I have just come back from a firm that rents survey drones to site crews by the week. They need a foldable quadcopter surveillance drone that also maps, about 150 a year. Their units are carried, dropped and unfolded by people who have never read the instructions. They will pay for a premium product if it keeps flying.

What they need:
- Payload of 414 g: their own mapping camera looking straight down, with its mount and covers. The camera weighs 320 g, its body is 62 x 56 x 30 mm with a 48 mm lens barrel, and it has four M2.5 holes on a 54.6 mm circle round the lens.
- Half an hour in the air, at a mean draw of no more than 360 W. Their depots have 16.8 V lithium-ion chargers.
- Take-off mass of 2,430 g, camera included.
- Folded, it goes into their van drawers, which are 800 x 270 x 240 mm inside. Nothing may be taken off first.
- It stands on grass 25 mm high with nothing but its undercarriage touching.
- It survives a 3 g landing on one foot.
- Unfolded, the arms have no play in their swing, and take a 20 N sideways push at a rotor.
- Dust and spray to IP53.
- Crews change the battery without tools, and a broken rotor on site with one hand tool.

It must also look ahead for obstacles, and fix its position well enough for survey work.

On our side, remember that we are a small maker of precision light machinery. We have no plant for fibre laminates, and tooling money stretches to a few small moulds, not to one for a body.

---

**What half an hour and a hard landing ask for**

360 W for half an hour is 180 Wh. The charger fixes four cells in series. Three 4.2 Ah cells side by side give 14.4 V x 12.6 Ah = 181 Wh. Two would stop at 121 Wh, and four would add 4 x 67 = 268 g of cells to an aircraft that is already too heavy.

Without laminates the frame is aluminium. I estimate 2,760 g ready to fly, to be confirmed on the scales, and size the loads on that:
- hover: 2.76 x 9.81 / 4 = 6.8 N a rotor
- full thrust: 15 N a rotor
- landing on one foot: 2.76 x 9.81 x 3 = 81 N, taken as 80 N
- camera at 3 g: 0.414 x 9.81 x 3 = 12 N

**Large rotors that still fit a drawer**

Hover power falls as the propeller grows. A 414 mm propeller should hover the aircraft on about 19 A, or 274 W. At 300 mm the same lift would take 274 x 414 / 300 = 378 W, over the limit. The front and rear shafts stand 434 mm apart, so the tips pass with 20 mm between them.

Fixed arms are out, since the rotors span over 900 mm. Folding all arms along the body would be shortest, but front and rear arms lie at one height and would meet. So the front arms fold forward and the rear arms backward, each by 53.5° on a vertical pin. Folded and locked, the front tubes lie 4.5 mm outside the camera's fork. Each blade also folds, on a post 26 mm from the shaft.

The front motors stand on their arms and the rear ones hang below. The positioning receiver sits on the rear left arm, where a rotor above would cover it. The radio aerials hang from the front arms, where a rotor below would strike them.

**Motors with torque to spare in hover**

Each rotor sits directly on a 470 rpm/V outrunner rated for 0.2 N m, and 0.4 N m at its peak. Hover needs about 0.13 N m. Full throttle needs roughly 0.28 N m, so it is for climbs and gusts only. Two 4 x 9 x 4 mm ball bearings carry the shaft. The controllers are 30 A units against a 20 A peak, and lie on the lower plate, which spreads their heat.

**A hinge between two plates**

Full thrust puts 15 x 0.236 = 3.5 N m on an arm's root. One 2.5 mm plate would hold the pin by a couple over its own thickness, with 1,400 N or more. Two plates, 22 mm apart at their middles, bring that down to 160 N. Both are laser-cut 7075: the lower is 2.5 mm thick, the upper 1.5 mm.

The arms are 20 x 20 x 1 mm tubes in 6061. At the root, 3,390 N mm over about 440 mm³ is 8 MPa. Rental knocks justify the wall, not lift. A milled block, bonded and screwed into each tube, turns on a 6 mm stainless pin in two flanged polymer bushes.

**Taking the play out of an open arm**

A plain pin in a hole needs clearance, which 236 mm of arm magnifies. Instead a sprung stainless nose, tapered 4° a side, drops into a tapered seat in the lower plate and wedges the arm against a stop post. The stop's hole is off centre, so turning it takes up wear. A fingertip lifts the nose 3 mm, which clears the 2.5 mm plate by 0.5 mm.

A 20 N push gives 4.7 N m, or 430 N at the lock's 11 mm radius, and 15 MPa of shear in the nose. The taper holds by friction. At 8° a side it would need a coefficient of about 0.07 on each of its two sliding faces, which is close for greased ones, and an arm that lets go in flight drops the aircraft. At 4° it needs 0.035. Its hold when greased must be tested, and so must whether a fingertip still frees it.

**Keeping the picture steady**

The lower plate runs forward as a fork, with the lens between its prongs. Four gel mounts of 2.5 N/mm carry at most 414 g, at √(10,000 / 0.414) / 2π = 25 Hz, well under the rotors' 62 Hz in hover. A 1.5 mm fork would be (2.5 / 1.5)³ = 4.6 times as soft.

**Legs for a landing on one foot**

The legs lean out by 24.5°. At the socket's mouth, 105 mm up, 80 N acts on a 48 mm lever: 3.8 N m, or 230 MPa with the axial load in a 6 x 1 mm tube. 6061 yields near 276 MPa, which is too close for rental. 7075 yields near 500 MPa and leaves a factor of about two.

**A pack that plugs itself in**

The pack slides forward on two rails. Its XT60 socket finds a plug that floats on grommets, and a sprung latch rises into the lower plate. The latch's slot leaves 1.2 mm at either end so that it always engages; the pack may creep back by that much, and the contacts, which overlap by 6.8 mm, stay engaged.

The peak is 4 x 20 = 80 A. A fuse in a hot pack may keep 87% of its rating, so 80 / 0.87 = 92 A, and 100 A is the stock size. The XT60s are rated for 60 A lasting, against an estimated 58 A at full throttle, which is too close to rely on. The fuse does not guard them between 60 and 100 A, so a current limit must. The autopilot reads the current, but the limit has still to be set in it before release.

**Wet hinges, dry electronics**

An arm that swings through the shell cannot be sealed well. The hinge bays are therefore left open to the weather and drain by the locks' slots. Bulkheads, foam gaskets squeezed from 4 to 2.8 mm, and slit foam glands round the leads shut them off from the electronics. Louvres and vents have filter mesh behind them.

Each arm's motor and light leads run inside its tube and pass the pin in a slot. Their bow in the bay is as long open as folded, so folding does not pull on them.

**What 150 a year allows**

Canopy, lower shell, battery case and brackets are printed in PA12, which needs no tool and allows wells, grooves and partitions in one piece. Plates are laser-cut; fittings are milled or turned. Only blades (1,200 a year), lamp lenses and feet repay small moulds. Motors, controllers, autopilot, radio, lidar and receiver are bought.

**Building and mending it**

The lower plate takes the shell, plug, pivot pins, legs, rails and power board. Each arm goes on its pin with its leads in place, and its lock is loaded from above. Then come the upper plate, camera, canopy and propellers. A lock's button and spring can only be replaced with the upper plate off. A propeller comes off with two M3 screws and one 2 mm key, which passes through holes in its strap.

**Check against the brief**

- Volume, 150 a year: met by the choice of processes; only four small moulds are needed, for two hands of blade, the lens and the foot.
- Payload and camera: the plate's four holes lie on the 54.6 mm circle, the 48 mm barrel passes a 49 mm hole, and the 62 x 56 x 30 mm body has 71.6 x 62.6 x 33.8 mm inside its cover. Full thrust is about 2.2 times the weight; lift to be tested.
- Half an hour: to be tested. 80% of the pack over 274 W and 14 W of electronics is 30 minutes, with nothing left for wind. Cells of more than 4.2 Ah or a lighter frame must give a margin.
- 360 W mean: 288 W estimated in hover, with electronics; to be tested.
- 16.8 V charging: met, at 4 x 4.2 = 16.8 V, by a separate socket in the pack's cap, for which the chargers need a matching plug. Its path takes 8 A, so the buyer must say what current they give.
- 2,430 g: missed, by about 330 g. This is the price of aluminium. Four cells fewer would save only 268 g and lose the half hour, so the buyer must say whether 2,760 g will do.
- Drawer: met, at about 690 x 236 x 210 mm in 800 x 270 x 240 mm.
- Grass of 25 mm: met. The aerials hang lowest, at 32 mm.
- 3 g on one foot: the leg holds by calculation; socket, screws and plate are to be drop-tested.
- No play, and 20 N at a rotor: to be tested, with greased locks.
- IP53: designed for, to be tested.
- Battery without tools, rotor with one tool: met. Plain screws would need fresh thread locker; crews would forget it and could lose a rotor in flight. So the rotor's two screws have a dry locking patch, and each spare brings two new ones.
- Obstacles and position: a forward lidar and an RTK receiver are fitted; accuracy to be tested.
- Surveillance: the camera's video goes out by the radio; range to be tested.
- Rough handling: the locks spring home by themselves, but drops on the folded arms, nose and canopy have still to be worked out, then tested.
- Cost: not costed; printing, milling and moulds must be priced before release.

One clearance is missed: the rear blade tips pass the legs by about 6 mm, so a bent leg must be replaced before flight. Crews may not see the bend, so the rear arms must grow until the blades clear a leg bent in the drop tests; the drawer has 800 - 690 = 110 mm to spare. Those tests have to give the length. The balance must then be worked out again, since longer rear arms move the lift backward.

**Open points**

The model that follows still lacks the longer rear arms and a margin in flight time, and must not be released without them.

Release also waits for the tests and prices named above, the autopilot's current limit, and the buyer's answers on mass and charging current.

design.py (build123d, millimetres) builds the pieces and their assembly, and ends with product, the parts list, where each made piece names the folder of its shop programs. Its other words: bodies: what moves as one, the first standing still; joins: how the copies of a body hold; joints: a tree, each at 0 in the pose drawn; stops: copies that meet at the end of a range; springs: their two ends; cables: drawn only; order: each copy with the way it comes from, and how far; show: about six seconds of the product at work; carries: the load of its use; yearly: how many are made in a year; spec: the ratings, loads, sizes and flows of such a product; drives: what moves each axis; tools: tool points with their payload; balances: it walks, flies, swims or balances. Part 1 of 4:

FILE: design.py
"""Folding survey quadcopter. The nose points to -y, and +x is the aircraft's left."""
import math
from typing import NamedTuple

from build123d import *


# Frame: two plates with the arm roots between them
ARM_Z = 132  # height of the arms' centres
TUBE, TUBE_WALL, TUBE_R = 20, 1, 1.5
PLATE_T, FLOOR_T = 1.5, 2.5
FLOOR_Z, DECK_Z = ARM_Z - TUBE / 2, ARM_Z + TUBE / 2  # inner faces of the plates
BELLY_Z, DECK_TOP = FLOOR_Z - FLOOR_T, DECK_Z + PLATE_T  # their outer faces
WAIST, NOSE_Y, TAIL_Y = 50.5, -90.5, 118.5
PLAN = [(61.5, NOSE_Y), (75, -72), (WAIST, -45), (WAIST, 77), (70.5, 97), (58, TAIL_Y)]  # left half of the body
SEAM_Z, SEAM, WALL, LINING, PLAY, CHAMFER = 139, 0.7, 1.2, 0.8, 0.5, 0.4
STANDOFF_X, EAR_STANDOFF_Y, SIDE_STANDOFF_Y = 45.5, (-47, 79), (-21, 50.5)
M25_CLEAR, M3_CLEAR, M3_CLOSE, CLINCH_HOLE, PILOT = 2.9, 3.4, 3.1, 4.2, 1.7  # PILOT: for 2.2 mm tapping screws
SLEEVE_D, SLEEVE_FLANGE, SLEEVE_FLANGE_T = 4, 6, 0.5  # metal sleeves where a frame screw passes nylon
FOAM_T = 1  # seals, squeezed to SEAM

# The hinges' bays are open to the weather. A bulkhead under the deck and a partition above it shut each off, with a foam gasket on either face of the deck
BAY_X, BAY_START = 34, WAIST + 5
FRONT_BAY = [(BAY_START, EAR_STANDOFF_Y[0]), (BAY_X, EAR_STANDOFF_Y[0]), (BAY_X, -70), (36.5, -76), (36.5, NOSE_Y)]
REAR_BAY = [(BAY_START, EAR_STANDOFF_Y[1]), (BAY_X, EAR_STANDOFF_Y[1]), (BAY_X, TAIL_Y)]
REAR_DECK = [REAR_BAY[0], (STANDOFF_X, EAR_STANDOFF_Y[1]), (STANDOFF_X, 100), (BAY_X, 112), REAR_BAY[-1]]  # above the deck it goes round the radio
STANDOFF_D, GASKET_W, GASKET_RING, GASKET_T, GASKET_GAP, PARTITION_T = 5, 3, 9, 4, 2.8, 1
BULKHEAD_TOP, PARTITION_FOOT = DECK_Z - GASKET_GAP, DECK_TOP + GASKET_GAP
GLAND_X, GLAND_W, GLAND_NOTCH = 38.1, 7.5, 6  # a slit foam block takes an arm's leads through
GLAND_Z, GLAND_HOLES = (125.2, 128.2, 131.2, 134.2, 137.2), (2.3, 2.3, 2.3, 1.5, 1.5)  # three phases, an aerial's or the puck's lead, and the tip light's pair
BOW = [(-9, 0.5), (-2, 5.5)]  # from its gland an arm's leads bow into the root block's slot, here in the arm's frame: the bow is as long open as folded

# Canopy: at each station the wall's place, its height, and the roof's creases (x, z) from the valley inward
CANOPY_ROWS = [
    (PLAN[0], 160, (55, 163), (49, 171), (36, 183), (27, 190)),
    (PLAN[1], 157, (52, 164), (46, 176), (36, 186), (28, 192)),
    (PLAN[2], 164, (47, 168), (43, 182), (36, 190), (30, 196)),
    ((WAIST, 12), 165, (46.5, 170), (43, 186), (36, 195), (31, 202)),
    ((WAIST, 40), 165, (46.5, 170), (43, 187), (30, 198), (25, 210)),
    (PLAN[3], 165, (46.5, 170), (43, 185), (28, 198), (22, 209)),
    (PLAN[4], 158, (49, 169), (43, 182), (26, 195), (21, 208)),
    ((63.5, 109), 162, (51, 169), (44, 179), (26, 191), (20, 208)),
    (PLAN[5], 166, (52, 171), (44, 179), (33, 188), (23, 190))]
CHANNEL_D, WELL_D, WELL_AT, LEDGE = 7, 6.6, (29.5, -83), 2.5
CANOPY_SEAT = DECK_TOP + LEDGE
VENT_Y, VENT_Z, VENT_W, VENT_H = (-34.5, 66.5), 152.5, 16.6, 21.5
VENT_CELL, VENT_PITCH, VENT_ROWS = 5.5, 6.6, (-7.5, -1.8, 3.9, 9.6)
TYPE_PLATE_AT, TYPE_PLATE, RECESS = (18, 154), (39, 12), 0.3
GILL_Z, GILL, DIMPLE_AT, DIMPLE = (127, 131, 135), (14, 1), (31, 148), (6, 2)  # blind slots under the front vents, and beside the camera
LOUVRE_Z, LOUVRE_W = (167, 171, 175), 38
VENT_T, VENT_MESH, LOUVRE_MESH, MESH_T = 0.8, (14, 17), (LOUVRE_W, 16), 0.15
HOOD_Y, HOOD_W, HOOD_H = -89, 50, 20
LIDAR_Z, LIDAR_FACE, LIDAR_W, LIDAR_H, LIDAR_L = 199, -94, 31, 14, 16
HOOD_ROWS = [(HOOD_Y, HOOD_W - 2, HOOD_H - 1, LIDAR_Z), (-77, HOOD_W, HOOD_H, LIDAR_Z), (-54, 30, 6, 191.5)]  # y, width, height, z
LIDAR_EYES, LIDAR_SCREWS, LIDAR_SINK = (-5, 5), [(-12.6, 4.2), (12.6, -4.2)], 5
LIDAR_GASKET, LIDAR_WAY = (18, 11), (8, 5.5)
LEAD_X, LEAD_Z, LEAD_HOLE, LEAD_BORE = 14, (131.5, 146.5), 9, 3.6  # the camera's leads through the lower shell and the nose cover
SWITCH_X, USB_X, SWITCH_Z, SWITCH_PANEL = 10, -10, 130.5, 2  # safety switch and data socket in the rear wall
LIP_PLAY, LIP_T, LIP_H, WALL_FOOT = 0.3, 0.8, 2, 3.5  # the lower shell's lip behind the seam, and its wall's foot

# Left arms: pivot, heading from +x, and distance from the pivot to the motor
FRONT_PIVOT, FRONT_HEADING, FRONT_REACH = (60, -76.5), -36.5, 236
REAR_PIVOT, REAR_HEADING, REAR_REACH = (56.5, 103), 29.5, 232

# Arm hinge, in the arm's frame: x outward from the pivot, y toward the side of the cable slot
FOLD, OVERRUN = 53.5, 1.5  # an open arm is wedged against its stop; the folded stop lies a little past the lock
PIN_D, BUSH_D, BUSH_FLANGE = 6, 8, 1
BLOCK, SHOULDER, PLUG_END, PLUG_SCREW = 17.9, 10, 28, (21, -1.5)
PLUG, PLUG_EDGE = 17.7, 0.8  # in the tube's bore of 18 +-0.2 with corners to R1, it leaves 0.15 a side for the epoxy
WING_R, WING_START, LOBE_R, NOTCH_R, CORNER_R = 17.5, 224, 12, 6.5, 3.2
SLOT_H, SLOT_Y, BUNDLE_Y, CLAMP_X, CLAMP_T, CLAMP_HOLE, SQUEEZE, SLIT = 11, -4, 5.4, 11.5, 3, (4.1, 6.6), 0.3, 0.4
STOP_R, STOP_ANGLE, STOP_FLATS, STOP_H, STOP_THROW = 11, 136, 5.5, 6, 0.15
LOCK_R, LOCK_ANGLE, LOCK_D, LOCK_TRAVEL, LOCK_BODY, LOCK_SEAT = 11, 238, 6.5, 3, 8.5, 3
LOCK_NOSE, LOCK_TAPER, LOCK_WEDGE = 6, 4, 0.1  # the nose where it enters the plate, its degrees a side, and the wear that it follows up
NECK_D, NECK_LEAD, NECK_SLOT, KNOB_D, KNOB_H, KNOB_EDGE, KNOB_BORE, KNOB_GRIP = 2.58, 0.3, 3.1, 8, 4.5, 2, 2.5, 3
GRUB_D, GRUB_CORE, GRUB_L, GRUB_THREAD, GRUB_DRILL = 8, 6.8, 6, 7.9, 9.8  # the M8 set screw over the lock's spring
SPRING_D, SPRING_WIRE, SPRING_FITTED, SPRING_FREE = 4.5, 0.45, 10, 14

# Arm tips, measured from the motor's axis
MITRE, MITRE_AT = 39, 8
PAD_L, PAD_W, PAD_H, PAD_R, PAD_LIP, PAD_CHANNEL = 30, 27, 5, 7, 1, TUBE + 0.2
PAD_BORE, PAD_SINK, PAD_SCREWS = 6, 3.2, (1, 11)
LEAD_SLOT_AT, LEAD_SLOT = -32, (14, 9)  # its grommet leaves 12 x 7 open
WINDOW_AT, WINDOW, WINDOW_R, TIE_HOLES = -144, (7, 11), 1.6, [(-147, -3), (-178.5, -3)]
FITTING_X = 53  # aerials and GNSS saddle, from the pivot
SMA, AERIAL_OUT, AERIAL_DROP = 6.35, 52, (58, 100)  # SMA: 1/4-36 UNS
LENS_L, LENS_T, LENS_RIB, LED_X = 33, 2.6, 4, -1
LENS_BOSS, LENS_BOSS_AT, LENS_SCREW_Z = (5, 5.3, 5.5), (-11.5, 6.25), -3
LIGHT_Z, LIGHT_T, PEG_X, PEG_D = -2, 1, -8.5, 1.6  # light board
LIGHT_PLAN = [(-12, -2.8), (-8.6, -2.8), (-8.6, -7.3), (4, -7.3), (4, 7.3), (-8.6, 7.3), (-8.6, 2.8), (-12, 2.8)]
LIGHT_PADS, WIRE_HOLE, PEG_HOLE = [(-3, 4.8), (-6, 4.8)], 0.8, PEG_D + 0.2

# Motors and propellers
MOTOR_D, MOTOR_H, MOTOR_PCD, MOTOR_SHAFT, HUB_PCD = 45, 18.5, 19, 4, 12
MOTOR_BASE_D, MOTOR_BASE_T, BEARING_Z, STATOR_D, STATOR_Z, BELL_Z = 32, 3.5, (1.5, 10.5), 40, (9.3, 13.3), (9, 14.5)
HUB_W, HUB_PIVOT, YOKE_T, HUB_GAP, STRAP_T, HUB_STOP = 14, 26, 4, 6, 2.5, (14.5, 18.5)
YOKE_WEB, POST_PILOT, STRAP_HOLE = 3, 1, 6.2
POST_D, POST_HEAD, POST_HEAD_H, WASHER_T, SHIM_T, WAVE_H = 5, 10, 2.5, 1, 0.2, 0.6
POST_SCREW_HOLE, SINK_D = 3.2, 6.72  # for ISO 10642 M3
ROOT_W, ROOT_T, ROOT_END, ROOT_HEEL = 13, 4.2, 9, 6.3
TONGUE_END, TONGUE_W, TONGUE_Z = 33, 7.4, (0.5, 2.6)  # the root runs on as a raised tongue
# Blade sections: distance from the pivot, leading edge, trailing edge, thickness, pitch angle
BLADE_ROWS = [(15, 7.5, -8.5, 3.4, 6), (21, 11.4, -15, 3, 10), (25, 13, -17.8, 2.8, 12.5), (31, 13.7, -19, 2.7, 13),
              (75, 11.4, -15.2, 2.2, 11), (130, 8.6, -10.4, 1.7, 8.5), (181, 6, -6, 1.3, 6.5)]
BLADE_EDGE = 0.8  # blunt edges

# Legs: where the left feet stand, and the direction in which each leg leans
LEG_D, LEG_WALL, LEG_SPLAY, LEG_TOP, LEG_END, SOCKET_D, SOCKET_END, SOCKET_T = 6, 1, 24.5, 115, 4, 10.5, 105, 5
SOCKET_STEP, SOCKET_R, PEDESTAL_R, HEAD_POCKET = 111.8, 9, 5.5, (10.6, 8.3, 3)
FRONT_FOOT, REAR_FOOT = (104.5, -103.5, -33.5), (105, 133, 33)
FOOT_D, FOOT_SOLE, FOOT_SLEEVE, FOOT_L, FOOT_GRIP = 11.5, 2.5, 8.6, 13.5, LEG_D - 0.5

# Nose
CAMERA_PLATE_T, CAMERA_Z = 2, 135
FORK_ROOT, FORK_GAP, FORK_W, FORK_TIP = 41, 33.5, 45.5, -160  # the lower plate's fork: half widths and end
FORK = [(22, -100), (FORK_GAP, -112), (FORK_GAP, FORK_TIP), (FORK_W, FORK_TIP), (FORK_W, -106), (FORK_ROOT, -95), (FORK_ROOT, -76)]
DAMPER_X, DAMPER_Y, DAMPER_D, DAMPER_END, DAMPER_THREAD = 40.5, (-154, -115), 12.5, 9, 4.2
CAMERA_PLATE_Z = CAMERA_Z - CAMERA_PLATE_T
DAMPER_H = CAMERA_PLATE_Z - FLOOR_Z
CAMERA_SIZE, CARD_WINDOW, CARD_Z = (62, 56, 30), (32, 14), 18
COVER_Y, COVER_W, COVER_L, COVER_H, COVER_SCREW = -136.5, 74, 65, 35, (31.5, 27)
LENS_Y, BARREL_D, SHROUD_D, SHROUD_H, SHROUD_FLANGE, CAMERA_PCD = -133, 48, 63, 31, 2, 54.6

# Battery
CASE_X, CASE_Y, CASE_Z, BROW_Y = 42, (-59, 82), (69.5, 119), -62.5
BROW_H, FLARE, FLARE_L, LIP_TAPER, BREATHER_D, BREATHER_MESH, BREATHER_Y = 13, 2, 9, 0.8, 3, (10, 10), 71
GROOVE_X, GROOVE_Z, RAIL_Y, RAIL_X, RAIL_SCREW_Z = 39.5, (112.5, 115.8), (-36, 58), 50, 115
RAIL_GRIP_Y, RAIL_MARK_Y, RAIL_HEEL = -2, 4, 2.5
CELL_D, CELL_L, CELL_BORE, CELL_PITCH, PACK_AT = 21.7, 70.2, 22, 22.8, (14.1, 94.1)  # 21700 cells at their largest
HOLDER_T, HOLDER_SIZE, CUSP_D, STRIP_T, STRIP_W, PAPER_T = 6, (137.6, 46.7), 7, 0.3, 14, 0.25
PACK_X, PACK_FRONT = CELL_L / 2 + STRIP_T + PAPER_T, PACK_AT[0] - HOLDER_SIZE[0] / 2
TAB_W, TAB_OUT, TAP_W, TAP_HOLE, TAP_SHORT = 8.5, 0.7, 3, 1, 1.2  # the strips' tabs: to the fuse board, and for the balance leads
BMS_SIZE, BMS_Y, CHARGE_SOCKET, CHARGE_SEAT, CHARGE_COLLAR = (3, 56, 19), 53.5, (4.4, 8, 16), (21, 7), 2
CHARGE_AT = PACK_X + CHARGE_SOCKET[0] / 2, PACK_AT[1]
# The fuse board stands across the front of the pack; its places are x, and the height over the pack's middle
FUSE_BOARD = [(-14, -17.3), (40.3, -17.3), (40.3, 10.5), (35.5, 18), (35.5, 23.4), (-14, 23.4)]
FUSE_BOARD_Y, FUSE, FUSE_AT = PACK_FRONT - 0.2, (7.3, 5.8, 4.2), (22, 17)
FUSE_AMPS = 100  # the main fuse carries the motors' peak in a hot pack, and opens on a short circuit
TAB_SLOT, TAB_SLOTS = (0.8, TAB_W + 0.8), [(CELL_L / 2 - 0.05, row * CELL_PITCH / 2) for row in (1, -1)]  # plus, minus; a tab lies on its slot's outer wall
CHARGE_HOLE, CHARGE_HOLES, CUP_HOLE, CARRIER_PEG, CARRIER_PEGS = 1.4, [(38.2, 3), (38.2, -3)], 4.4, 2, [(-10, -13.5), (24, -13.5)]
CAP_T, CAP_X, CAP_LUG, CAP_BOTTOM, CAP_SHOULDER, CAP_SCREWS = 2.5, 45.5, (3.2, 5, 26), 41, 110.5, [(38.6, 73.5), (38.6, 115)]
CAP_GASKET_T, CAP_GASKET_W, CAP_GAP, CAP_COLLAR = 1.5, 1.8, 1, 4.2  # collars round the screws stop the cap at CAP_GAP from the case
CAP_Y, CAP_WINDOW, CAP_WINDOW_AT = CASE_Y[1] + CAP_GAP, (20, 14), (31.5, 62)
LATCH_Y, LATCH_W, LATCH_D, LATCH_Z, LATCH_TRAVEL, LATCH_SCREW_Z, LATCH_HOUSING = 91.5, 10, 7, (102, 121.5), 2.6, 110, 20
LATCH_ROOM = 1.2  # ahead of the latch and behind it: twice the scatter of rail, case, cap and latch together
# XT60 connector: the socket's nose enters the plug's shroud, and its shoulder lies at MATE_Y
XT60, XT60_NOSE, XT60_PITCH, XT60_PIN, XT60_CUP = (15.6, 8.2), (13.4, 6), 7.2, 3.5, (4.2, 4.5)
XT60_NOSE_L, XT60_GRIP, XT60_PLUG_L, MATE_Y, PLUG_Z = 7.5, 8, 16, -66.5, 113.5
PLUG_FACE = MATE_Y - 0.2
PLUG_Y, PLUG_EAR, PLUG_EAR_T, FLOAT_HOLE, FLOAT_H = -80, 15, 3, 6.5, 6  # the plug's cradle floats on two grommets
MAIN_Y, MAIN_D, MAIN_WINDOW = PLUG_FACE - XT60_PLUG_L - XT60_CUP[1] / 2, 3.6, (0, -83.5, 19, 11.5)  # the window passes an XT60

# Electronics
BOARD, BOARD_Y, BOARD_T, BOARD_LIFT, BOARD_HOLES = 72, 14, 1.6, 6, 64
BOARD_TOP = BELLY_Z + BOARD_LIFT + BOARD_T
XT30, XT30_PITCH, XT30_L, XT60_L = (10.2, 5.2), 5, 22, 29  # mated pairs, from their solder pins to their wire cups
XT30_HOLE, XT60_HOLE = 1.9, 2.7
XT30_LEGS, XT60_LEGS = (11, 5, 1, 1), (13.5, 6, 0.6, 1.7)  # anchor legs of XT30PW-F and XT60PW-M: apart, ahead of the pins, width and length of their holes
INLET_Y, OUTLET_X = -28, 20  # on the power board, from its middle
LAMP_SOCKETS, SUPPLY_SOCKETS = (32, 23), {"autopilot": (-32, 0), "radio": (32, 6), "camera": (32, -6)}
ESC_Y, ESC_L, ESC_W, ESC_H, ESC_EAR, ESC_EAR_W, ESC_EAR_T = (-56, 84), 24, 13, 7, 9.5, 6, 2.5  # each lies in line with its outlet
ESC_POST_L = 4  # its posts end inside its ears, so that the screws press it on the plate
ESC_Z, SIGNAL_Z = 124.5, 127.7  # where its phases and supply leads leave it, and its signal lead
PHASE_PITCH, PHASE_L = 3.1, 5.5  # three 2 mm bullet sockets on each controller
TRAY_Y, TRAY_DAMPERS, TRAY_LIFT, AUTOPILOT, AUTOPILOT_SCREWS = 4, (48, 52), 8, (39, 54, 17), (30, 44)
TRAY_Z, PORT_Z = DECK_TOP + TRAY_LIFT, 160  # PORT_Z: height of the autopilot's sockets
RADIO_Y, RADIO_SIZE, LOGGER_Y, LOGGER_SIZE, EAR_T, EAR_OUT = 90, (70, 30, 14), 56, (36, 26, 9), 2.5, 4
TRAY_WINDOW, BALL_D, BALL_NECK, BALL_FLANGE, BALL_WALL = (44, 34), 11, 5, 7.5, 0.6

# Windows in the plates for leads and lightness: x, y, width, length
LOWER_WINDOWS = [MAIN_WINDOW, (0, -56, 11, 24), (0, -26, 52, 26), (0, BOARD_Y, 76, 46), (0, 54, 52, 26), (0, 77, 11, 12),
                 *[(side * x, *rest) for side in (1, -1) for x, *rest in ((36, -33, 11, 14), (36, 63, 11, 18), (19, 104.5, 22, 10))]]  # the latch rides between the last pair
UPPER_WINDOWS = [(0, -55, 60, 38), (0, TRAY_Y, 36, 60), (0, 58, 30, 34), (0, 95, 50, 26),
                 (32, BOARD_Y, 8, 20), (-32, BOARD_Y, 8, 20), (31, 68, 11, 13), (-31, 68, 11, 13)]

# GNSS puck on the rear left arm, measured from its saddle's bolt
PUCK_D, PUCK_H, PUCK_X, PUCK_Z, PUCK_SCREWS, PUCK_LEAD_X, PUCK_LEAD_HOLE = 70, 14, -2, 18, (16, 34), -7, 8
PUCK_CROWN, PUCK_RIM, PUCK_PANE = 43, 11.8, (11, 12)  # its top falls from a flat crown to the rim
SADDLE_T, SADDLE_L, SADDLE_W, SADDLE_BOLT_Z = 3, 31, 25, 2


class Arm(NamedTuple):
    name: str
    side: int  # 1 left, -1 right
    up: int  # 1: a front arm, whose motor stands on top; -1: a rear arm, whose motor hangs below
    rotor: float  # direction of the propeller as it stands

    @property
    def pivot(self):
        x, y = FRONT_PIVOT if self.up > 0 else REAR_PIVOT
        return self.side * x, y

    @property
    def heading(self):
        angle = FRONT_HEADING if self.up > 0 else REAR_HEADING
        return angle if self.side > 0 else 180 - angle

    @property
    def reach(self):
        return FRONT_REACH if self.up > 0 else REAR_REACH

    @property
    def hand(self):
        """1: the arm folds clockwise and its rotor turns clockwise, seen from above."""
        return self.side * self.up

    @property
    def place(self):
        return Pos(*self.pivot, ARM_Z) * Rot(0, 0, self.heading)

    def at(self, x, y, z=0):
        return self.place * Pos(x, y * self.hand, z)

    def way(self, x, y, z=0):
        return Vector(x, y * self.hand, z).rotate(Axis.Z, self.heading)


ARMS = FL, FR, RL, RR = [Arm("front left", 1, 1, 57), Arm("front right", -1, 1, 121), Arm("rear left", 1, -1, 118), Arm("rear right", -1, -1, 66.5)]
BELOW, ABOVE = (Align.CENTER, Align.CENTER, Align.MAX), (Align.CENTER, Align.CENTER, Align.MIN)


def polar(r, angle):
    return r * math.cos(math.radians(angle)), r * math.sin(math.radians(angle))


def both(half):
    """A left half of an outline or pattern, with its mirror image."""
    return [*half, *[(-x, y) for x, y in reversed(half)]]


def grid(width, length, y=0):
    return both([(width / 2, y - length / 2), (width / 2, y + length / 2)])


def plan(place):
    return round(place.position.X, 3), round(place.position.Y, 3)


def facing(y):
    """The plane across the aircraft at y: its x is x, its y is z, and it extrudes toward the nose."""
    return Plane.XZ.offset(-y)


EAR_STANDOFFS, SIDE_STANDOFFS = (both([(STANDOFF_X, y) for y in ys]) for ys in (EAR_STANDOFF_Y, SIDE_STANDOFF_Y))
STOP_AT, LOCK_AT = polar(STOP_R, STOP_ANGLE), polar(LOCK_R, LOCK_ANGLE)
PIVOTS, STOPS = [arm.pivot for arm in ARMS], [plan(arm.at(*STOP_AT)) for arm in ARMS]
# The seats of the locks' noses, by diameter and place: the open arm's is wider and lies toward the stop, so that the nose bears on one side only
LOCK_SEATS = [(LOCK_NOSE + 2 * wedge, plan(arm.at(*polar(LOCK_R, LOCK_ANGLE - turn + math.degrees(wedge / LOCK_R)))))
              for arm in ARMS for turn, wedge in ((0, LOCK_WEDGE), (FOLD, 0))]
LOCK_SLOPE = math.tan(math.radians(LOCK_TAPER))
WELLS = both([WELL_AT])
BOARD_POSTS = grid(BOARD_HOLES, BOARD_HOLES, BOARD_Y)
ESCS = [(arm.side * OUTLET_X, ESC_Y[arm.up < 0]) for arm in ARMS]
ESC_SCREWS = [(x + way * ESC_EAR, y) for x, y in ESCS for way in (-1, 1)]
MODULE_SCREWS = both([(RADIO_SIZE[0] / 2 + EAR_OUT, RADIO_Y), (LOGGER_SIZE[0] / 2 + EAR_OUT, LOGGER_Y)])
DAMPERS, PLUG_BOLTS = both([(DAMPER_X, y) for y in DAMPER_Y]), both([(PLUG_EAR, PLUG_Y)])
COVER_SCREWS = grid(2 * COVER_SCREW[0], 2 * COVER_SCREW[1], COVER_Y)
CAMERA_SCREWS = [(x, LENS_Y + y) for x, y in (polar(CAMERA_PCD / 2, 45 + 90 * k) for k in range(4))]
MOTOR_SCREWS = [polar(MOTOR_PCD / 2, 45 + 90 * k) for k in range(4)]
CELLS = [((k - 2.5) * CELL_PITCH, row * CELL_PITCH / 2) for row in (1, -1) for k in range(6)]
OUTLETS = [(arm.side * OUTLET_X, arm.up * INLET_Y) for arm in ARMS]
FUSE_PLANE = facing(FUSE_BOARD_Y).shift_origin((0, FUSE_BOARD_Y, PACK_AT[1]))
CUP_HOLES = [(way * XT60_PITCH / 2, PLUG_Z - PACK_AT[1]) for way in (-1, 1)]  # minus, plus
STOP_OPEN = STOP_ANGLE - math.degrees(math.asin(STOP_FLATS / 2 / STOP_R))  # the line from the pivot along the post's flat
STOP_SPAN = math.degrees(math.atan2(STOP_FLATS, polar(STOP_R, STOP_ANGLE - STOP_OPEN)[0] + STOP_THROW - STOP_FLATS / math.sqrt(12)))  # from there to its far corner
STOP_CORNER = (HUB_PIVOT - HUB_STOP[1], HUB_W / 2)
BLADE_FOLD = 180 - math.degrees(math.atan2(STOP_CORNER[1], STOP_CORNER[0]) + math.asin(ROOT_W / 2 / math.hypot(*STOP_CORNER)))
LEAN, LEG_BORE = math.radians(LEG_SPLAY), LEG_D + 0.1
LEG_L = round((LEG_TOP - LEG_END) / math.cos(LEAN))


# Shapes that several pieces share

def inset(points, by):
    """An anticlockwise polygon with every side moved inward."""
    moved = []
    for a, b, c in zip([points[-1], *points], points, [*points[1:], points[0]]):
        u, v = (Vector(b) - Vector(a)).normalized(), (Vector(c) - Vector(b)).normalized()
        shift = Vector(-u.Y - v.Y, u.X + v.X) * (by / (1 + u.dot(v)))
        moved.append((b[0] + shift.X, b[1] + shift.Y))
    return moved


def body_plan(by):
    with BuildSketch(mode=Mode.PRIVATE) as outline:
        Polygon(*inset(both(PLAN), by), align=None)
        fillet(outline.vertices(), 5)
    return outline.sketch


def swing(wing):
    """What the four tubes pass as they fold; with wing, also the room of the root blocks' wings."""
    half, far = TUBE / 2 + PLAY, 45
    with BuildSketch(mode=Mode.PRIVATE) as sector:
        Circle(WING_R + PLAY)
        Polygon((0, 0), polar(far, -60), polar(far, 60), align=None, mode=Mode.INTERSECT)
    with BuildSketch(mode=Mode.PRIVATE) as room:
        for arm in ARMS:
            with Locations(Location(arm.pivot, arm.heading)):
                ends = [polar(far, -arm.hand * turn) for turn in (-OVERRUN, FOLD + OVERRUN)]
                Polygon((0, 0), *ends[::-arm.hand], align=None)
                if not wing:
                    Circle(SHOULDER - PLAY, mode=Mode.SUBTRACT)
            for turn in (-OVERRUN, FOLD + OVERRUN):
                with Locations(Location(arm.pivot, arm.heading - arm.hand * turn) * Pos(0 if wing else SHOULDER - PLAY, 0)):
                    Rectangle(far, 2 * half, align=(Align.MIN, Align.CENTER))
            if wing:
                with Locations(Location(arm.pivot, arm.heading - arm.hand * 105)):
                    add(sector.sketch)
    return room.sketch


def lock_track(arm, width, overrun=0):
    """The way of an arm's lock button as the arm folds."""
    arc = Edge.make_three_point_arc(*[plan(arm.at(*polar(LOCK_R, LOCK_ANGLE - turn))) for turn in (-overrun, FOLD / 2, FOLD + overrun)])
    with BuildSketch(mode=Mode.PRIVATE) as track:
        SlotArc(arc, width)
    return track.sketch


def bay_band(line, width, ring, reach):
    """A band along the wall of a left bay, with a ring round its standoff; it ends so far inside the body's outline."""
    with BuildSketch(mode=Mode.PRIVATE) as band:
        make_face(Wire.make_polygon(line, close=False).offset_2d(width / 2).edges())
        with Locations((STANDOFF_X, line[0][1])):
            Circle(ring / 2)
        add(body_plan(reach), mode=Mode.INTERSECT)
    return band.sketch


def bay_bands(lines, *sizes):
    with BuildSketch(mode=Mode.PRIVATE) as bands:
        add([bay_band(line, *sizes) for line in lines])
        mirror(about=Plane.YZ)
    return bands.sketch


def xt60_outline(width, height):
    """Two bevelled corners on the minus side key an XT60."""
    with BuildSketch(mode=Mode.PRIVATE) as outline:
        Rectangle(width, height)
        chamfer(outline.vertices().group_by(Axis.X)[0], height / 3)
    return outline.sketch


def spans(rows, reach, closed):
    """Control points of a run of rows whose corners are blended: three rows for a corner, two for a straight."""
    def toward(a, b):
        share = min(reach / max((q - p).length for p, q in zip(a, b)), 0.45)
        return [p + (q - p) * share for p, q in zip(a, b)]

    ring = [rows[-1], *rows, rows[0]] if closed else rows
    corners = [[toward(b, a), b, toward(b, c)] for a, b, c in zip(ring, ring[1:], ring[2:])]
    run = [span for this, after in zip(corners, [*corners[1:], corners[0]]) for span in (this, [this[2], after[0]])]
    if closed:
        return run
    corners[0][0], corners[-1][2] = rows[0], rows[-1]
    return run[:-1]


def canopy_body(wall):
    """The canopy's facets with blended creases as one solid; with a wall, the room inside it."""
    base, rows = SEAM_Z - 14, []
    for (x, y), (outer, shoulder, *roof) in zip(inset(both([row[0] for row in CANOPY_ROWS]), wall), CANOPY_ROWS):
        half = inset(both([(outer[0], 0), (outer[0], shoulder), *roof]), wall)[1:6]
        rows.append([Vector(u, y, z) for u, z in both([(x, base), (x, half[0][1]), *half[1:]])])
    nose, tail = ([Vector(0.96 * p.X, p.Y, max(p.Z - 4 + wall, base)) for p in row] for row in (rows[0], rows[-1]))
    sections = [[[p for p, in span] for span in spans([[p] for p in row], 4, True)] for row in (nose, *rows, tail)]
    faces = [Face(Wire([Edge.make_bezier(*span) for span in section])) for section in (sections[0], sections[-1])]
    for band in spans([[p for span in section for p in span] for section in sections], 5, False):
        first = 0
        for span in sections[0]:
            faces.append(Face.make_bezier_surface([row[first:first + len(span)] for row in band]))
            first += len(span)
    return Solid(Shell(faces))


def vent_cells():
    return [((k + (-1) ** row / 4) * VENT_PITCH, z) for row, z in enumerate(VENT_ROWS) for k in (-1, 0, 1)]


def honeycomb(play):
    with BuildSketch(mode=Mode.PRIVATE) as field:
        with Locations(vent_cells()):
            RegularPolygon(VENT_CELL / 2 - play, 6, major_radius=False, rotation=30)
        Rectangle(VENT_W - 2 * play, VENT_H - 2 * play, mode=Mode.INTERSECT)
    return field.sketch


def vent_places():
    """Origin on the inner face of the wall, z outward."""
    return [Plane((side * (WAIST - WALL), y, VENT_Z), x_dir=(0, side, 0), z_dir=(side, 0, 0)) for side in (1, -1) for y in VENT_Y]


# Body

def make_canopy():
    skin, seat = canopy_body(0), CANOPY_SEAT
    with BuildPart() as room:
        add(canopy_body(WALL))
        with BuildSketch(Plane.XY.offset(DECK_TOP)):  # bosses round the screw channels and wells
            with Locations([(x + math.copysign(5, x), y) for x, y in SIDE_STANDOFFS]):
                SlotCenterToCenter(10, CHANNEL_D + 2 * WALL)
            with Locations(WELLS):
                Circle(WELL_D / 2 + WALL)
        extrude(amount=60, mode=Mode.SUBTRACT)
        for width, ring, height in ((PARTITION_T, PARTITION_T / 2, 60), (GASKET_W, GASKET_RING - 1, WALL)):  # partitions over the hinges' bays, and their feet
            with BuildSketch(Plane.XY.offset(PARTITION_FOOT)):
                add(bay_bands((FRONT_BAY, REAR_DECK), width, ring, 0))
            extrude(amount=height, mode=Mode.SUBTRACT)
    with BuildPart() as hood:
        for y, width, height, z in HOOD_ROWS:
            with BuildSketch(facing(y)):
                with Locations((0, z)):
                    RectangleRounded(width, height, 0.45 * height)
        loft(ruled=True)
        fillet(hood.faces().sort_by(Axis.Y)[0].edges(), 1.5)
        with BuildSketch(facing(HOOD_Y + 1.5)):  # neck under the hood
            with Locations((0, LIDAR_Z - HOOD_H / 2)):
                RectangleRounded(34, 8, 2)
        extrude(amount=-14)
    with BuildPart() as cuts:
        with BuildSketch(Plane.XY.offset(seat)):
            with Locations([(x + math.copysign(5, x), y) for x, y in SIDE_STANDOFFS]):
                SlotCenterToCenter(10, CHANNEL_D)
            with Locations(WELLS):
                Circle(WELL_D / 2)
        extrude(amount=60)
        with Locations([(x, y, seat) for x, y in SIDE_STANDOFFS + WELLS]):
            Cylinder(SLEEVE_D / 2 + 0.1, 3 * LEDGE)
        with BuildSketch(Plane.XY.offset(DECK_Z + PLAY)):  # over the arms
            add(swing(True))
        extrude(amount=-10)
        with BuildSketch(*vent_places()):
            add(honeycomb(0))
        extrude(amount=3)
        with BuildSketch(*vent_places()):  # flat seats for the vent inserts
            Rectangle(VENT_W + 0.4, VENT_H + 0.4)
        extrude(amount=-1.5)
        with BuildSketch(Plane.YZ.offset(WAIST - RECESS), Plane.YZ.offset(-WAIST)):  # recess for the type plate
            with Locations(TYPE_PLATE_AT):
                RectangleRounded(*TYPE_PLATE, 1)
        extrude(amount=RECESS)
        with BuildSketch(facing(NOSE_Y + RECESS)):
            with Locations(both([DIMPLE_AT])):
                SlotOverall(*DIMPLE)
        extrude(amount=1)
        with BuildSketch(Plane.YZ):  # louvre slots, sloping down and outward
            with Locations([Location((NOSE_Y, z), 30) for z in LOUVRE_Z]):
                Rectangle(8, 1.2)
        extrude(amount=LOUVRE_W / 2 - 2, both=True)
        with Locations((0, LIDAR_FACE + LIDAR_L, LIDAR_Z)):  # the lidar's pocket, its gasket's recess, and its lead's way in and down
            Box(LIDAR_W + 0.5, LIDAR_L, LIDAR_H + 0.5, align=(Align.CENTER, Align.MAX, Align.CENTER))
            Box(LIDAR_GASKET[0] + 0.6, 2 * SEAM, LIDAR_GASKET[1] + 0.6)
            Box(LIDAR_WAY[0], 9, LIDAR_WAY[1], align=(Align.CENTER, Align.MIN, Align.CENTER))
        with Locations((0, LIDAR_FACE + LIDAR_L + 2, LIDAR_Z)):
            Box(LIDAR_WAY[0], 7, 14, align=(Align.CENTER, Align.MIN, Align.MAX))
        with BuildSketch(facing(LIDAR_FACE + LIDAR_L)):
            with Locations([(x, LIDAR_Z + z) for x, z in LIDAR_SCREWS]):
                Circle(PILOT / 2)
        extrude(amount=-6)
    with BuildPart() as canopy:
        add([skin, hood.part])
        with BuildSketch(Plane.YZ):  # a brow over each louvre
            for z in LOUVRE_Z:
                Polygon((NOSE_Y + 1, z + 0.8), (NOSE_Y + 1, z + 3.6), (NOSE_Y - 1.5, z + 1.4), (NOSE_Y - 1.5, z + 0.4), align=None)
        extrude(amount=LOUVRE_W / 2, both=True)
        add(room.part, mode=Mode.SUBTRACT)
        split(bisect_by=Plane.XY.offset(SEAM_Z + SEAM))
        add(cuts.part, mode=Mode.SUBTRACT)
    return canopy.part


def make_vent():
    with BuildPart() as vent:
        Box(VENT_W, VENT_H, VENT_T, align=BELOW)
        extrude(honeycomb(0.15), amount=WALL)
        with Locations([(x, z) for x, z in vent_cells() if max(abs(x) - VENT_W / 2, abs(z) - VENT_H / 2) < -VENT_CELL / 2]):
            Box(3, 0.8, 6, mode=Mode.SUBTRACT)  # an air slit in each whole cell
    return vent.part


def make_lower_shell():
    with BuildPart() as shell:
        with BuildSketch(Plane.XY.offset(BELLY_Z)):
            add(body_plan(0))
            add(body_plan(WALL), mode=Mode.SUBTRACT)
        extrude(amount=SEAM_Z - BELLY_Z)
        with BuildSketch(Plane.XY.offset(FLOOR_Z)):  # a floor that lines the lower plate
            add(body_plan(WALL / 2))
            with BuildSketch(mode=Mode.SUBTRACT):  # open under the hinges, but for a foot that bonds the wall to the plate
                add(holes((2 * (WING_R + PLAY + 0.3), PIVOTS)))
                add(body_plan(WALL_FOOT), mode=Mode.INTERSECT)
            add(holes((STANDOFF_D + 0.8, SIDE_STANDOFFS + WELLS), (9, PLUG_BOLTS)), mode=Mode.SUBTRACT)
            with Locations(ESCS):  # the controllers lie on the plate, which takes their heat
                Rectangle(ESC_W + 1, ESC_L + 1, mode=Mode.SUBTRACT)
                SlotCenterToCenter(2 * ESC_EAR, ESC_EAR_W + 1, mode=Mode.SUBTRACT)
            with Locations((0, TAIL_Y - 4.6)):
                Rectangle(SWITCH_X - USB_X + 20, 5, mode=Mode.SUBTRACT)
            with Locations(MAIN_WINDOW[:2]):
                Rectangle(XT60[0] + 0.6, XT60[1] + 0.4, mode=Mode.SUBTRACT)
        extrude(amount=LINING)
        with Locations([(x, y, FLOOR_Z) for x, y in BOARD_POSTS]):  # collars under the power board
            Cylinder(3.4, BELLY_Z + BOARD_LIFT - FLOOR_Z, align=ABOVE)
        with Locations([(x, y, FLOOR_Z) for x, y in BOARD_POSTS]):
            Cylinder(CLINCH_HOLE / 2 + 0.25, 12, mode=Mode.SUBTRACT)
        with Locations((0, NOSE_Y, FLOOR_Z)):  # the fork passes under the nose wall
            Box(2 * (FORK_ROOT + PLAY), 6, FLOOR_T, align=BELOW, mode=Mode.SUBTRACT)
        for outer, bottom, top in ((WALL / 2, SEAM_Z - 1, SEAM_Z), (WALL + LIP_PLAY, SEAM_Z, SEAM_Z + LIP_H)):  # the lip guides the canopy and turns rain back
            with BuildSketch(Plane.XY.offset(bottom)):
                add(body_plan(outer))
                add(body_plan(WALL + LIP_PLAY + LIP_T), mode=Mode.SUBTRACT)
                add(holes((2 * (LOBE_R + PLAY), PIVOTS)), mode=Mode.SUBTRACT)
            extrude(amount=top - bottom)
        for width, ring, bottom in ((WALL, STANDOFF_D + 0.4 + 2 * WALL, FLOOR_Z), (GASKET_W, GASKET_RING, BULKHEAD_TOP - WALL)):  # bulkheads round the hinges' bays
            with BuildSketch(Plane.XY.offset(bottom)):
                add(bay_bands((FRONT_BAY, REAR_BAY), width, ring, WALL))
            extrude(amount=BULKHEAD_TOP - bottom)
        with Locations([(math.copysign(GLAND_X, x), y, FLOOR_Z) for x, y in EAR_STANDOFFS]):  # cheeks for the glands
            Box(GLAND_NOTCH + 4, GASKET_T, BULKHEAD_TOP - FLOOR_Z, align=ABOVE)
        with Locations([(math.copysign(GLAND_X, x), y, FLOOR_Z + LINING) for x, y in EAR_STANDOFFS]):
            Box(GLAND_NOTCH, GASKET_T + 2 * WALL, TUBE, align=ABOVE, mode=Mode.SUBTRACT)
        with Locations([(x, y, FLOOR_Z) for x, y in EAR_STANDOFFS]):
            Cylinder(STANDOFF_D / 2 + 0.2, TUBE, align=ABOVE, mode=Mode.SUBTRACT)
        with BuildSketch(Plane.XY.offset(BULKHEAD_TOP)):  # the gaskets' ends pass the lip
            add(bay_bands((FRONT_BAY, REAR_BAY), GASKET_W + 0.4, GASKET_RING + 0.4, 0))
        extrude(amount=LIP_H, mode=Mode.SUBTRACT)
        with Locations([(x, TAIL_Y - SWITCH_PANEL, SWITCH_Z) for x in (SWITCH_X, USB_X)]):  # room for the nuts of the switch and the data socket
            Box(18, 3, 17, align=(Align.CENTER, Align.MAX, Align.CENTER), mode=Mode.SUBTRACT)
        with Locations([(x, TAIL_Y, SWITCH_Z) for x in (SWITCH_X, USB_X)]):  # their pads
            Box(18, SWITCH_PANEL, 16, align=(Align.CENTER, Align.MAX, Align.CENTER))
            Cylinder(6.15, 6, rotation=(90, 0, 0), mode=Mode.SUBTRACT)
        with Locations((LEAD_X, NOSE_Y, LEAD_Z[0])):  # the camera's leads pass with their plugs on, and leave the canopy free
            Cylinder(LEAD_HOLE / 2, 6, rotation=(90, 0, 0), mode=Mode.SUBTRACT)
        with Locations([(x, y, BELLY_Z) for x, y in both([(WAIST, RAIL_MARK_Y)])]):  # mark for the battery's rail
            Box(0.8, 3, 14.5, align=ABOVE, mode=Mode.SUBTRACT)
        with BuildSketch(Plane.YZ.offset(WAIST - RECESS), Plane.YZ.offset(-WAIST)):
            with Locations([(VENT_Y[0], z) for z in GILL_Z]):
                SlotOverall(*GILL)
        extrude(amount=RECESS, mode=Mode.SUBTRACT)
        with BuildSketch(Plane.XY.offset(BELLY_Z)):
            add(swing(True))
        extrude(amount=2 * TUBE, mode=Mode.SUBTRACT)
    return shell.part


def make_seam_seal(toward):  # the length of foam tape between two arms that lies farthest that way
    with BuildSketch() as seam:
        add(body_plan(0.1))
        add(body_plan(WALL + LIP_PLAY - 0.1), mode=Mode.SUBTRACT)
        add(swing(True), mode=Mode.SUBTRACT)
    with BuildPart() as seal:
        extrude(max(seam.faces(), key=lambda face: face.area * face.center().normalized().dot(Vector(toward))), amount=FOAM_T, dir=(0, 0, 1))
    return seal.part


def make_bay_gasket(line):
    """Squeezed from 4 to 2.8; past the deck's edge its ends meet those of the gasket on the other face, and press on the canopy."""
    with BuildPart() as gasket:
        with BuildSketch():
            add(bay_band(line, GASKET_W, GASKET_RING, WALL - 0.4))
            add(holes((STANDOFF_D, [(STANDOFF_X, line[0][1])])), mode=Mode.SUBTRACT)
        extrude(amount=GASKET_T)
    return gasket.part


def make_gland():
    """The leads are laid into its slit. It is wider than its notch by a small hole, so that it closes on the leads and shuts an empty hole."""
    floor = FLOOR_Z + LINING
    with BuildPart() as gland:
        with BuildSketch():
            Rectangle(GLAND_W, BULKHEAD_TOP - floor, align=(Align.CENTER, Align.MIN))
            add(holes(*[(diameter, [(0, z - floor)]) for diameter, z in zip(GLAND_HOLES, GLAND_Z)]), mode=Mode.SUBTRACT)
            with Locations((0, GLAND_Z[0] - floor)):
                Rectangle(SLIT, TUBE, align=(Align.CENTER, Align.MIN), mode=Mode.SUBTRACT)
        extrude(amount=GASKET_T)
    return gland.part


def make_lidar_gasket():
    with BuildPart() as gasket:
        with BuildSketch():
            RectangleRounded(*LIDAR_GASKET, 1)
            RectangleRounded(*LIDAR_WAY, 1, mode=Mode.SUBTRACT)
        extrude(amount=FOAM_T)
    return gasket.part


def holes(*patterns):
    """Round holes through a sketch: (diameter, places), ..."""
    with BuildSketch(mode=Mode.PRIVATE) as pattern:
        for diameter, places in patterns:
            with Locations(places):
                Circle(diameter / 2)
    return pattern.sketch


def windows(*panes):
    """Rounded windows: (x, y, width, length), ..."""
    with BuildSketch(mode=Mode.PRIVATE) as pattern:
        for x, y, width, length in panes:
            with Locations((x, y)):
                RectangleRounded(width, length, 3)
    return pattern.sketch

def make_lower_plate(seated=True):
    with BuildPart() as plate:
        with BuildSketch():
            Polygon(*both(FORK), align=None)
            fillet(vertices(), 5.5)
            add(body_plan(WALL + 0.3))
            add(swing(False), mode=Mode.SUBTRACT)
            add(holes((PIN_D, PIVOTS), (LOCK_NOSE - 1, [at for _, at in LOCK_SEATS]), (M3_CLOSE, STOPS + PLUG_BOLTS), (M3_CLEAR, DAMPERS),
                      (CLINCH_HOLE, BOARD_POSTS + ESC_SCREWS), (M25_CLEAR, EAR_STANDOFFS + SIDE_STANDOFFS + WELLS)), mode=Mode.SUBTRACT)
            add([lock_track(arm, NECK_SLOT) for arm in ARMS], mode=Mode.SUBTRACT)  # only the lock button's neck passes from hole to hole
            add(holes((5, [at for at in COVER_SCREWS if at[1] > COVER_Y])), mode=Mode.SUBTRACT)  # ways for the driver to the nose cover's rear screws
            add(windows(*LOWER_WINDOWS), mode=Mode.SUBTRACT)
            with Locations((0, LATCH_Y)):
                RectangleRounded(LATCH_W + 1.5, LATCH_D + 2 * LATCH_ROOM, 0.8, mode=Mode.SUBTRACT)
        extrude(amount=FLOOR_T)
        if seated:
            for diameter, at in LOCK_SEATS:
                with Locations(at):
                    Cone(diameter / 2 - FLOOR_T * LOCK_SLOPE, diameter / 2, FLOOR_T, align=ABOVE, mode=Mode.SUBTRACT)
    return plate.part


def make_upper_plate():
    with BuildPart() as plate:
        with BuildSketch():
            add(body_plan(WALL + 1.1))
            add(swing(False), mode=Mode.SUBTRACT)
            add(holes((PIN_D, PIVOTS), (M25_CLEAR, EAR_STANDOFFS + SIDE_STANDOFFS + WELLS), (CLINCH_HOLE, MODULE_SCREWS),
                      (BALL_NECK, grid(*TRAY_DAMPERS, TRAY_Y))), mode=Mode.SUBTRACT)
            add(windows(*UPPER_WINDOWS), mode=Mode.SUBTRACT)
        extrude(amount=PLATE_T)
    return plate.part


def make_tray():
    with BuildPart() as tray:
        with BuildSketch():
            RectangleRounded(TRAY_DAMPERS[0] + 9, TRAY_DAMPERS[1] + 9, 4.5)
            add(holes((BALL_NECK, grid(*TRAY_DAMPERS)), (M25_CLEAR, grid(*AUTOPILOT_SCREWS))), mode=Mode.SUBTRACT)
            add(windows((0, 0, *TRAY_WINDOW)), mode=Mode.SUBTRACT)
        extrude(amount=PLATE_T)
    return tray.part


# Nose

def make_camera_plate():
    front, back = COVER_Y - COVER_L / 2 + 1, COVER_Y + COVER_L / 2 + 4
    with BuildPart() as plate:
        with BuildSketch() as outline:
            with Locations((0, LENS_Y)):
                Circle(40)
            split(bisect_by=facing(LENS_Y))
            Polygon(*both([(37, front), (FORK_W, front + 9), (FORK_W, -108), (37, back)]), align=None)
            fillet(outline.vertices(), 4)
            add(holes((BARREL_D + 1, [(0, LENS_Y)]), (M25_CLEAR, CAMERA_SCREWS), (2.5, COVER_SCREWS), (M3_CLEAR, DAMPERS)), mode=Mode.SUBTRACT)
        extrude(amount=CAMERA_PLATE_T)
    return plate.part


def make_nose_cover():
    with BuildPart() as cover:
        for wall, mode in ((0, Mode.ADD), (WALL, Mode.SUBTRACT)):
            with BuildPart(mode=mode) as box:
                with BuildSketch():
                    RectangleRounded(COVER_W - 2 * wall, COVER_L - 2 * wall, 5 - wall)
                extrude(amount=COVER_H - wall)
                fillet(box.edges().group_by(Axis.Z)[-1], 3 - wall)
        with Locations(grid(2 * COVER_SCREW[0] + 1.6, 2 * COVER_SCREW[1] + 1.6)):  # screw bosses
            Cylinder(3.9, 9, align=ABOVE)
        with Locations(grid(2 * COVER_SCREW[0], 2 * COVER_SCREW[1])):
            Cylinder(PILOT / 2, 6.5, align=ABOVE, mode=Mode.SUBTRACT)
        with Locations((LEAD_X, COVER_L / 2, LEAD_Z[1] - CAMERA_Z)):  # way for the camera's plug
            Cylinder(LEAD_HOLE / 2, 6, rotation=(90, 0, 0), mode=Mode.SUBTRACT)
        with BuildSketch(Plane.YZ.offset(-COVER_W / 2)):  # hatch for the memory card
            with Locations((0, CARD_Z)):
                SlotOverall(*CARD_WINDOW)
        extrude(amount=WALL, mode=Mode.SUBTRACT)
    return cover.part


def make_shroud():
    with BuildPart() as shroud:
        Cylinder(SHROUD_D / 2, SHROUD_H, align=BELOW)
        with Locations((0, 0, -SHROUD_FLANGE)):
            Cylinder(SHROUD_D / 2 - WALL, SHROUD_H, align=BELOW, mode=Mode.SUBTRACT)
        Hole(BARREL_D / 2 + 0.3)
        with PolarLocations(CAMERA_PCD / 2, 4, 45):
            Hole(M25_CLEAR / 2)
        fillet(shroud.edges().group_by(Axis.Z)[0].sort_by(SortBy.RADIUS)[-1], 0.5)
    return shroud.part


# Arms

def lens_screw(arm):
    """In a tube's own frame, on its rear flank"""
    along, rise, _ = Vector(LENS_BOSS_AT[0], -LENS_SCREW_Z).rotate(Axis.Z, MITRE)
    return arm.reach + MITRE_AT + along, arm.side * TUBE / 2, arm.up * rise


def tube_holes(arm):
    """A tube's drilled holes in its own frame: where each starts, its direction, diameter and depth."""
    face = TUBE / 2
    drilled = [((PLUG_SCREW[0], PLUG_SCREW[1] * arm.hand, -face), (0, 0, 1), M25_CLEAR, 3)]
    drilled += [((arm.reach + x, 0, arm.up * face), (0, 0, -arm.up), M3_CLEAR, 3) for x in PAD_SCREWS]
    drilled.append((lens_screw(arm), (0, -arm.side, 0), 2.6, 3))
    if arm.up > 0:
        drilled.append(((FITTING_X, face * arm.hand, 0), (0, -arm.hand, 0), 6.5, 4))  # SMA bulkhead jack
        drilled += [((arm.reach + x, -y, face), (0, 0, -1), 2, 3) for x, y in TIE_HOLES]
    if arm == RL:
        drilled += [((FITTING_X, side * face, SADDLE_BOLT_Z), (0, -side, 0), M3_CLEAR, 3) for side in (1, -1)]
        drilled.append(((FITTING_X + PUCK_LEAD_X, 0, face), (0, 0, -1), PUCK_LEAD_HOLE, 5))  # for the GNSS lead
    return drilled


def make_tube(arm):
    with BuildPart() as tube:
        with BuildSketch(Plane.YZ.offset(SHOULDER)):
            RectangleRounded(TUBE, TUBE, TUBE_R)
            RectangleRounded(TUBE - 2 * TUBE_WALL, TUBE - 2 * TUBE_WALL, TUBE_R - TUBE_WALL, mode=Mode.SUBTRACT)
        extrude(amount=arm.reach + 30)
        sin, cos = polar(1, 90 - MITRE)
        split(bisect_by=Plane((arm.reach + MITRE_AT, 0, 0), z_dir=(sin, 0, -arm.up * cos)), keep=Keep.BOTTOM)
        with BuildSketch(Plane.XY.offset(arm.up * TUBE / 2)):
            with Locations((arm.reach + LEAD_SLOT_AT, 0)):
                SlotOverall(*LEAD_SLOT)
        extrude(amount=2, both=True, mode=Mode.SUBTRACT)
        if arm.up > 0:  # service window in the flank
            with BuildSketch(Plane.XZ.offset(-TUBE / 2)):
                with Locations((arm.reach + WINDOW_AT, 0)):
                    RectangleRounded(*WINDOW, WINDOW_R)
            extrude(amount=2, mode=Mode.SUBTRACT)
        for start, along, diameter, _ in tube_holes(arm):
            with Locations(Plane(start, z_dir=along)):
                Cylinder(diameter / 2, 4, mode=Mode.SUBTRACT)
    return tube.part


def block_outline(hand):
    """Plan of a root block: plug, stop notch, and the wing that shuts the slot in the shell."""
    half, opened, folded = PLUG / 2, STOP_OPEN, STOP_OPEN + STOP_SPAN + FOLD + OVERRUN
    wing_angle = -FOLD - math.degrees(math.acos((FL.pivot[1] - NOSE_Y) / WING_R))
    lobe = TUBE / 2 / math.sin(math.radians(opened))
    with BuildSketch(mode=Mode.PRIVATE) as outline:
        with BuildLine():
            Polyline(polar(WING_R, wing_angle), (SHOULDER, -TUBE / 2), (SHOULDER, -half), (PLUG_END - 0.6, -half), (PLUG_END, 0.6 - half),
                     (PLUG_END, half - 0.6), (PLUG_END - 0.6, half), (SHOULDER, half), (SHOULDER, TUBE / 2), polar(lobe, opened), polar(NOTCH_R, opened))
            CenterArc((0, 0), NOTCH_R, opened, folded - opened)
            Polyline(polar(NOTCH_R, folded), polar(LOBE_R, folded), polar(WING_R, WING_START))
            CenterArc((0, 0), WING_R, WING_START, 360 + wing_angle - WING_START)
        make_face()
        fillet(outline.vertices().filter_by(lambda v: abs(math.hypot(v.X, v.Y) - NOTCH_R) < 0.01), CORNER_R)
        with Locations((SHOULDER + CORNER_R, half), (SHOULDER + CORNER_R, -half)):  # reliefs, so that the tube meets the shoulder
            Circle(CORNER_R, mode=Mode.SUBTRACT)
        if hand < 0:
            mirror(about=Plane.XZ, mode=Mode.REPLACE)
    return outline.sketch


def make_root_block(hand):
    with BuildPart() as block:
        extrude(block_outline(hand), amount=BLOCK / 2, both=True)
        with Locations([(SHOULDER - PLAY, 0, way * (PLUG + BLOCK) / 2) for way in (1, -1)]):  # the plug is thinner than the hinge
            Box(PLUG_END, 2 * TUBE, BLOCK, align=(Align.MIN, Align.CENTER, Align.CENTER), mode=Mode.SUBTRACT)
        with BuildSketch(Plane.YZ.offset(SHOULDER + CORNER_R)):  # its long edges clear the corners of the bore
            with GridLocations(PLUG, PLUG, 2, 2):
                RegularPolygon(PLUG_EDGE, 4)
        extrude(amount=PLUG_END, mode=Mode.SUBTRACT)
        with BuildSketch(Plane.XZ):  # its lead-in
            with Locations((PLUG_END, PLUG / 2), (PLUG_END, -PLUG / 2)):
                RegularPolygon(PLUG_EDGE, 4)
        extrude(amount=TUBE, both=True, mode=Mode.SUBTRACT)
        with Locations((0, hand * (SLOT_Y + TUBE / 2))):  # the leads' slot
            Box(4 * PLUG_END, TUBE, SLOT_H, mode=Mode.SUBTRACT)
        Cylinder(BUSH_D / 2, TUBE, mode=Mode.SUBTRACT)
        with Locations((0, 0, BLOCK / 2), Rot(180, 0, 0) * Pos(0, 0, BLOCK / 2)):  # lead-ins for the bushes
            Cone(BUSH_D / 2, BUSH_D / 2 + CHAMFER, CHAMFER, align=BELOW, mode=Mode.SUBTRACT)
        with Locations((LOCK_AT[0], hand * LOCK_AT[1], BLOCK / 2)):  # the lock is loaded from above, once the arm sits on its pin
            Cylinder(LOCK_D / 2, BLOCK, align=BELOW, mode=Mode.SUBTRACT)
            Cylinder(GRUB_CORE / 2, GRUB_DRILL, align=BELOW, mode=Mode.SUBTRACT)
            Cylinder(GRUB_D / 2, GRUB_THREAD, align=BELOW, mode=Mode.SUBTRACT)
        with Locations((PLUG_SCREW[0], PLUG_SCREW[1] * hand, -BLOCK / 2)):
            Cylinder(2.5 / 2, 4, align=ABOVE, mode=Mode.SUBTRACT)
    return block.part


def turned(profile):
    """A solid of revolution from (radius, z) corners."""
    with BuildPart(mode=Mode.PRIVATE) as piece:
        with BuildSketch(Plane.XZ):
            Polygon(*profile, align=None)
        revolve(axis=Axis.Z)
    return piece.part


PIN_L, PIN_R, PIN_THREAD, PIN_DRILL = DECK_TOP - BELLY_Z - 0.05, (PIN_D - 0.03) / 2, 7, 10
PIN_HEAD, PIN_HEAD_H, PIN_FLATS = 10, 2, 8


def make_pivot_pin():
    with BuildPart() as pin:
        add(turned([(0, -PIN_HEAD_H), (PIN_HEAD / 2, -PIN_HEAD_H), (PIN_HEAD / 2, 0), (PIN_R, 0), (PIN_R, PIN_L - CHAMFER), (PIN_R - CHAMFER, PIN_L),
                    (1.5, PIN_L), (1.5, PIN_L - PIN_THREAD), (1.25, PIN_L - PIN_THREAD), (1.25, PIN_L - PIN_DRILL + 0.75), (0, PIN_L - PIN_DRILL)]))
        Box(2 * PIN_HEAD, PIN_FLATS, 3 * PIN_L, mode=Mode.INTERSECT)  # by these flats the leg socket holds it against its screw
    return pin.part


def make_stop_post():
    """Its hole lies off centre: turned by one flat, it moves the stop by 0.13, and so takes up what the lock's seat has worn."""
    with BuildPart() as post:
        with BuildSketch():
            with Locations((STOP_THROW, 0)):
                RegularPolygon(STOP_FLATS / 2, 6, major_radius=False)
            Circle(1.5, mode=Mode.SUBTRACT)
        extrude(amount=STOP_H)
    return post.part


BUTTON_R, TIP_R, SPRING_BORE = (LOCK_D - 0.03) / 2, LOCK_NOSE / 2 - FLOOR_T * LOCK_SLOPE, SPRING_D + 0.3
NOSE_TOP, KNOB_TOP = (BUTTON_R - LOCK_NOSE / 2) / LOCK_SLOPE, FLOOR_T + LOCK_TRAVEL
NECK_END, SPRING_TOP = KNOB_TOP + KNOB_GRIP, LOCK_SEAT + SPRING_FITTED - TUBE / 2


def make_lock_button():  # z = 0 is the top of the lower plate
    """It has no shoulder: the spring drives its taper home, where it locks itself, until the arm lies on its stop without play.
    Pushed up by its knob, the nose leaves the plate by 0.5, and the neck runs along the slot. It is greased with PTFE paste."""
    with BuildPart() as button:
        with Locations((0, 0, NOSE_TOP)):
            Cone(TIP_R, BUTTON_R, FLOOR_T + NOSE_TOP, align=BELOW)
            Cylinder(BUTTON_R, LOCK_BODY - NOSE_TOP, align=ABOVE)
        Cylinder(NECK_D / 2, NECK_END, align=BELOW)
        chamfer(button.edges().group_by(Axis.Z)[0], NECK_LEAD)
        with Locations((0, 0, LOCK_SEAT)):
            Cylinder(SPRING_BORE / 2, LOCK_BODY, align=ABOVE, mode=Mode.SUBTRACT)
    return button.part


def make_lock_knob():
    with BuildPart() as knob:
        Cylinder(KNOB_D / 2, KNOB_H, align=BELOW)
        fillet(knob.edges().group_by(Axis.Z)[0], KNOB_EDGE)
        Cylinder(KNOB_BORE / 2, KNOB_GRIP, align=BELOW, mode=Mode.SUBTRACT)
    return knob.part


def make_cable_clamp():
    """Slipped over an arm's leads by its slit, and pushed into the tube's mouth on a dab of silicone; peeled out again, it lets their plugs pass."""
    with BuildPart() as clamp:
        with BuildSketch():
            Rectangle(BLOCK / 2 - SLOT_Y, SLOT_H + SQUEEZE, align=(Align.MAX, Align.CENTER))
            with Locations((BUNDLE_Y - BLOCK / 2, -0.2)):
                RectangleRounded(*CLAMP_HOLE, 1, mode=Mode.SUBTRACT)
                Rectangle(TUBE, SLIT, align=(Align.MIN, Align.CENTER), mode=Mode.SUBTRACT)
        extrude(amount=CLAMP_T)
    return clamp.part


def make_spring():
    with BuildPart() as spring:
        Cylinder(SPRING_D / 2, SPRING_FITTED, align=ABOVE)
        Hole(SPRING_D / 2 - SPRING_WIRE)
    return spring.part


def make_motor_pad():
    with BuildPart() as pad:
        with BuildSketch(Plane.XY.offset(-PAD_LIP)):
            RectangleRounded(PAD_L, PAD_W, PAD_R)
        extrude(amount=PAD_H + PAD_LIP)
        Box(2 * PAD_L, PAD_CHANNEL, PAD_LIP, align=BELOW, mode=Mode.SUBTRACT)  # straddles the tube
        with Locations([Pos(x, y, 0) * Rot(180, 0, 0) for x, y in MOTOR_SCREWS]):
            CounterBoreHole(M3_CLEAR / 2, PAD_BORE / 2, PAD_SINK)
        with Locations([(x, 0, PAD_H) for x in PAD_SCREWS]):
            Hole(1.5)
    return pad.part


def make_lens(drilled=True):
    """z = 0 lies on the tube's mitre, and x runs up the slope to the tip."""
    with BuildPart() as lens:
        with BuildSketch():
            RectangleRounded(LENS_L, TUBE + 1, 2)
        extrude(amount=LENS_T, taper=3)
        with Locations((LED_X, 0, LENS_T)):  # dome over the lamp
            Cone(6, 4, 2.6, align=ABOVE)
        fillet(lens.edges().group_by(Axis.Z)[-1], 1.5)
        with BuildPart(mode=Mode.SUBTRACT) as hollow:
            with Locations((LED_X, 0, 0)):
                Cone(4.4, 2.8, 3, align=ABOVE)
            fillet(hollow.edges().group_by(Axis.Z)[-1], 1)
        with BuildSketch():  # ribs that enter the tube
            with Locations((-2.5, 8.2), (-2.5, -8.2)):
                Rectangle(18, 1.4)
        extrude(amount=-LENS_RIB, taper=1)
        for side in (1, -1):  # a screw boss on each side, so that it suits left and right arms
            with BuildSketch():
                with Locations((LENS_BOSS_AT[0], side * LENS_BOSS_AT[1])):
                    Rectangle(*LENS_BOSS[:2])
            extrude(amount=-LENS_BOSS[2], taper=1)
        if drilled:
            with Locations((LENS_BOSS_AT[0], 0, LENS_SCREW_Z)):
                Cylinder(PILOT / 2, TUBE, rotation=(90, 0, 0), mode=Mode.SUBTRACT)
        with Locations((PEG_X, 0)):  # seat and peg of the light board
            Cone(1.4, 1.5, -LIGHT_Z, align=BELOW)
            Cylinder(PEG_D / 2, LIGHT_T - LIGHT_Z + 0.5, align=BELOW)
    return lens.part
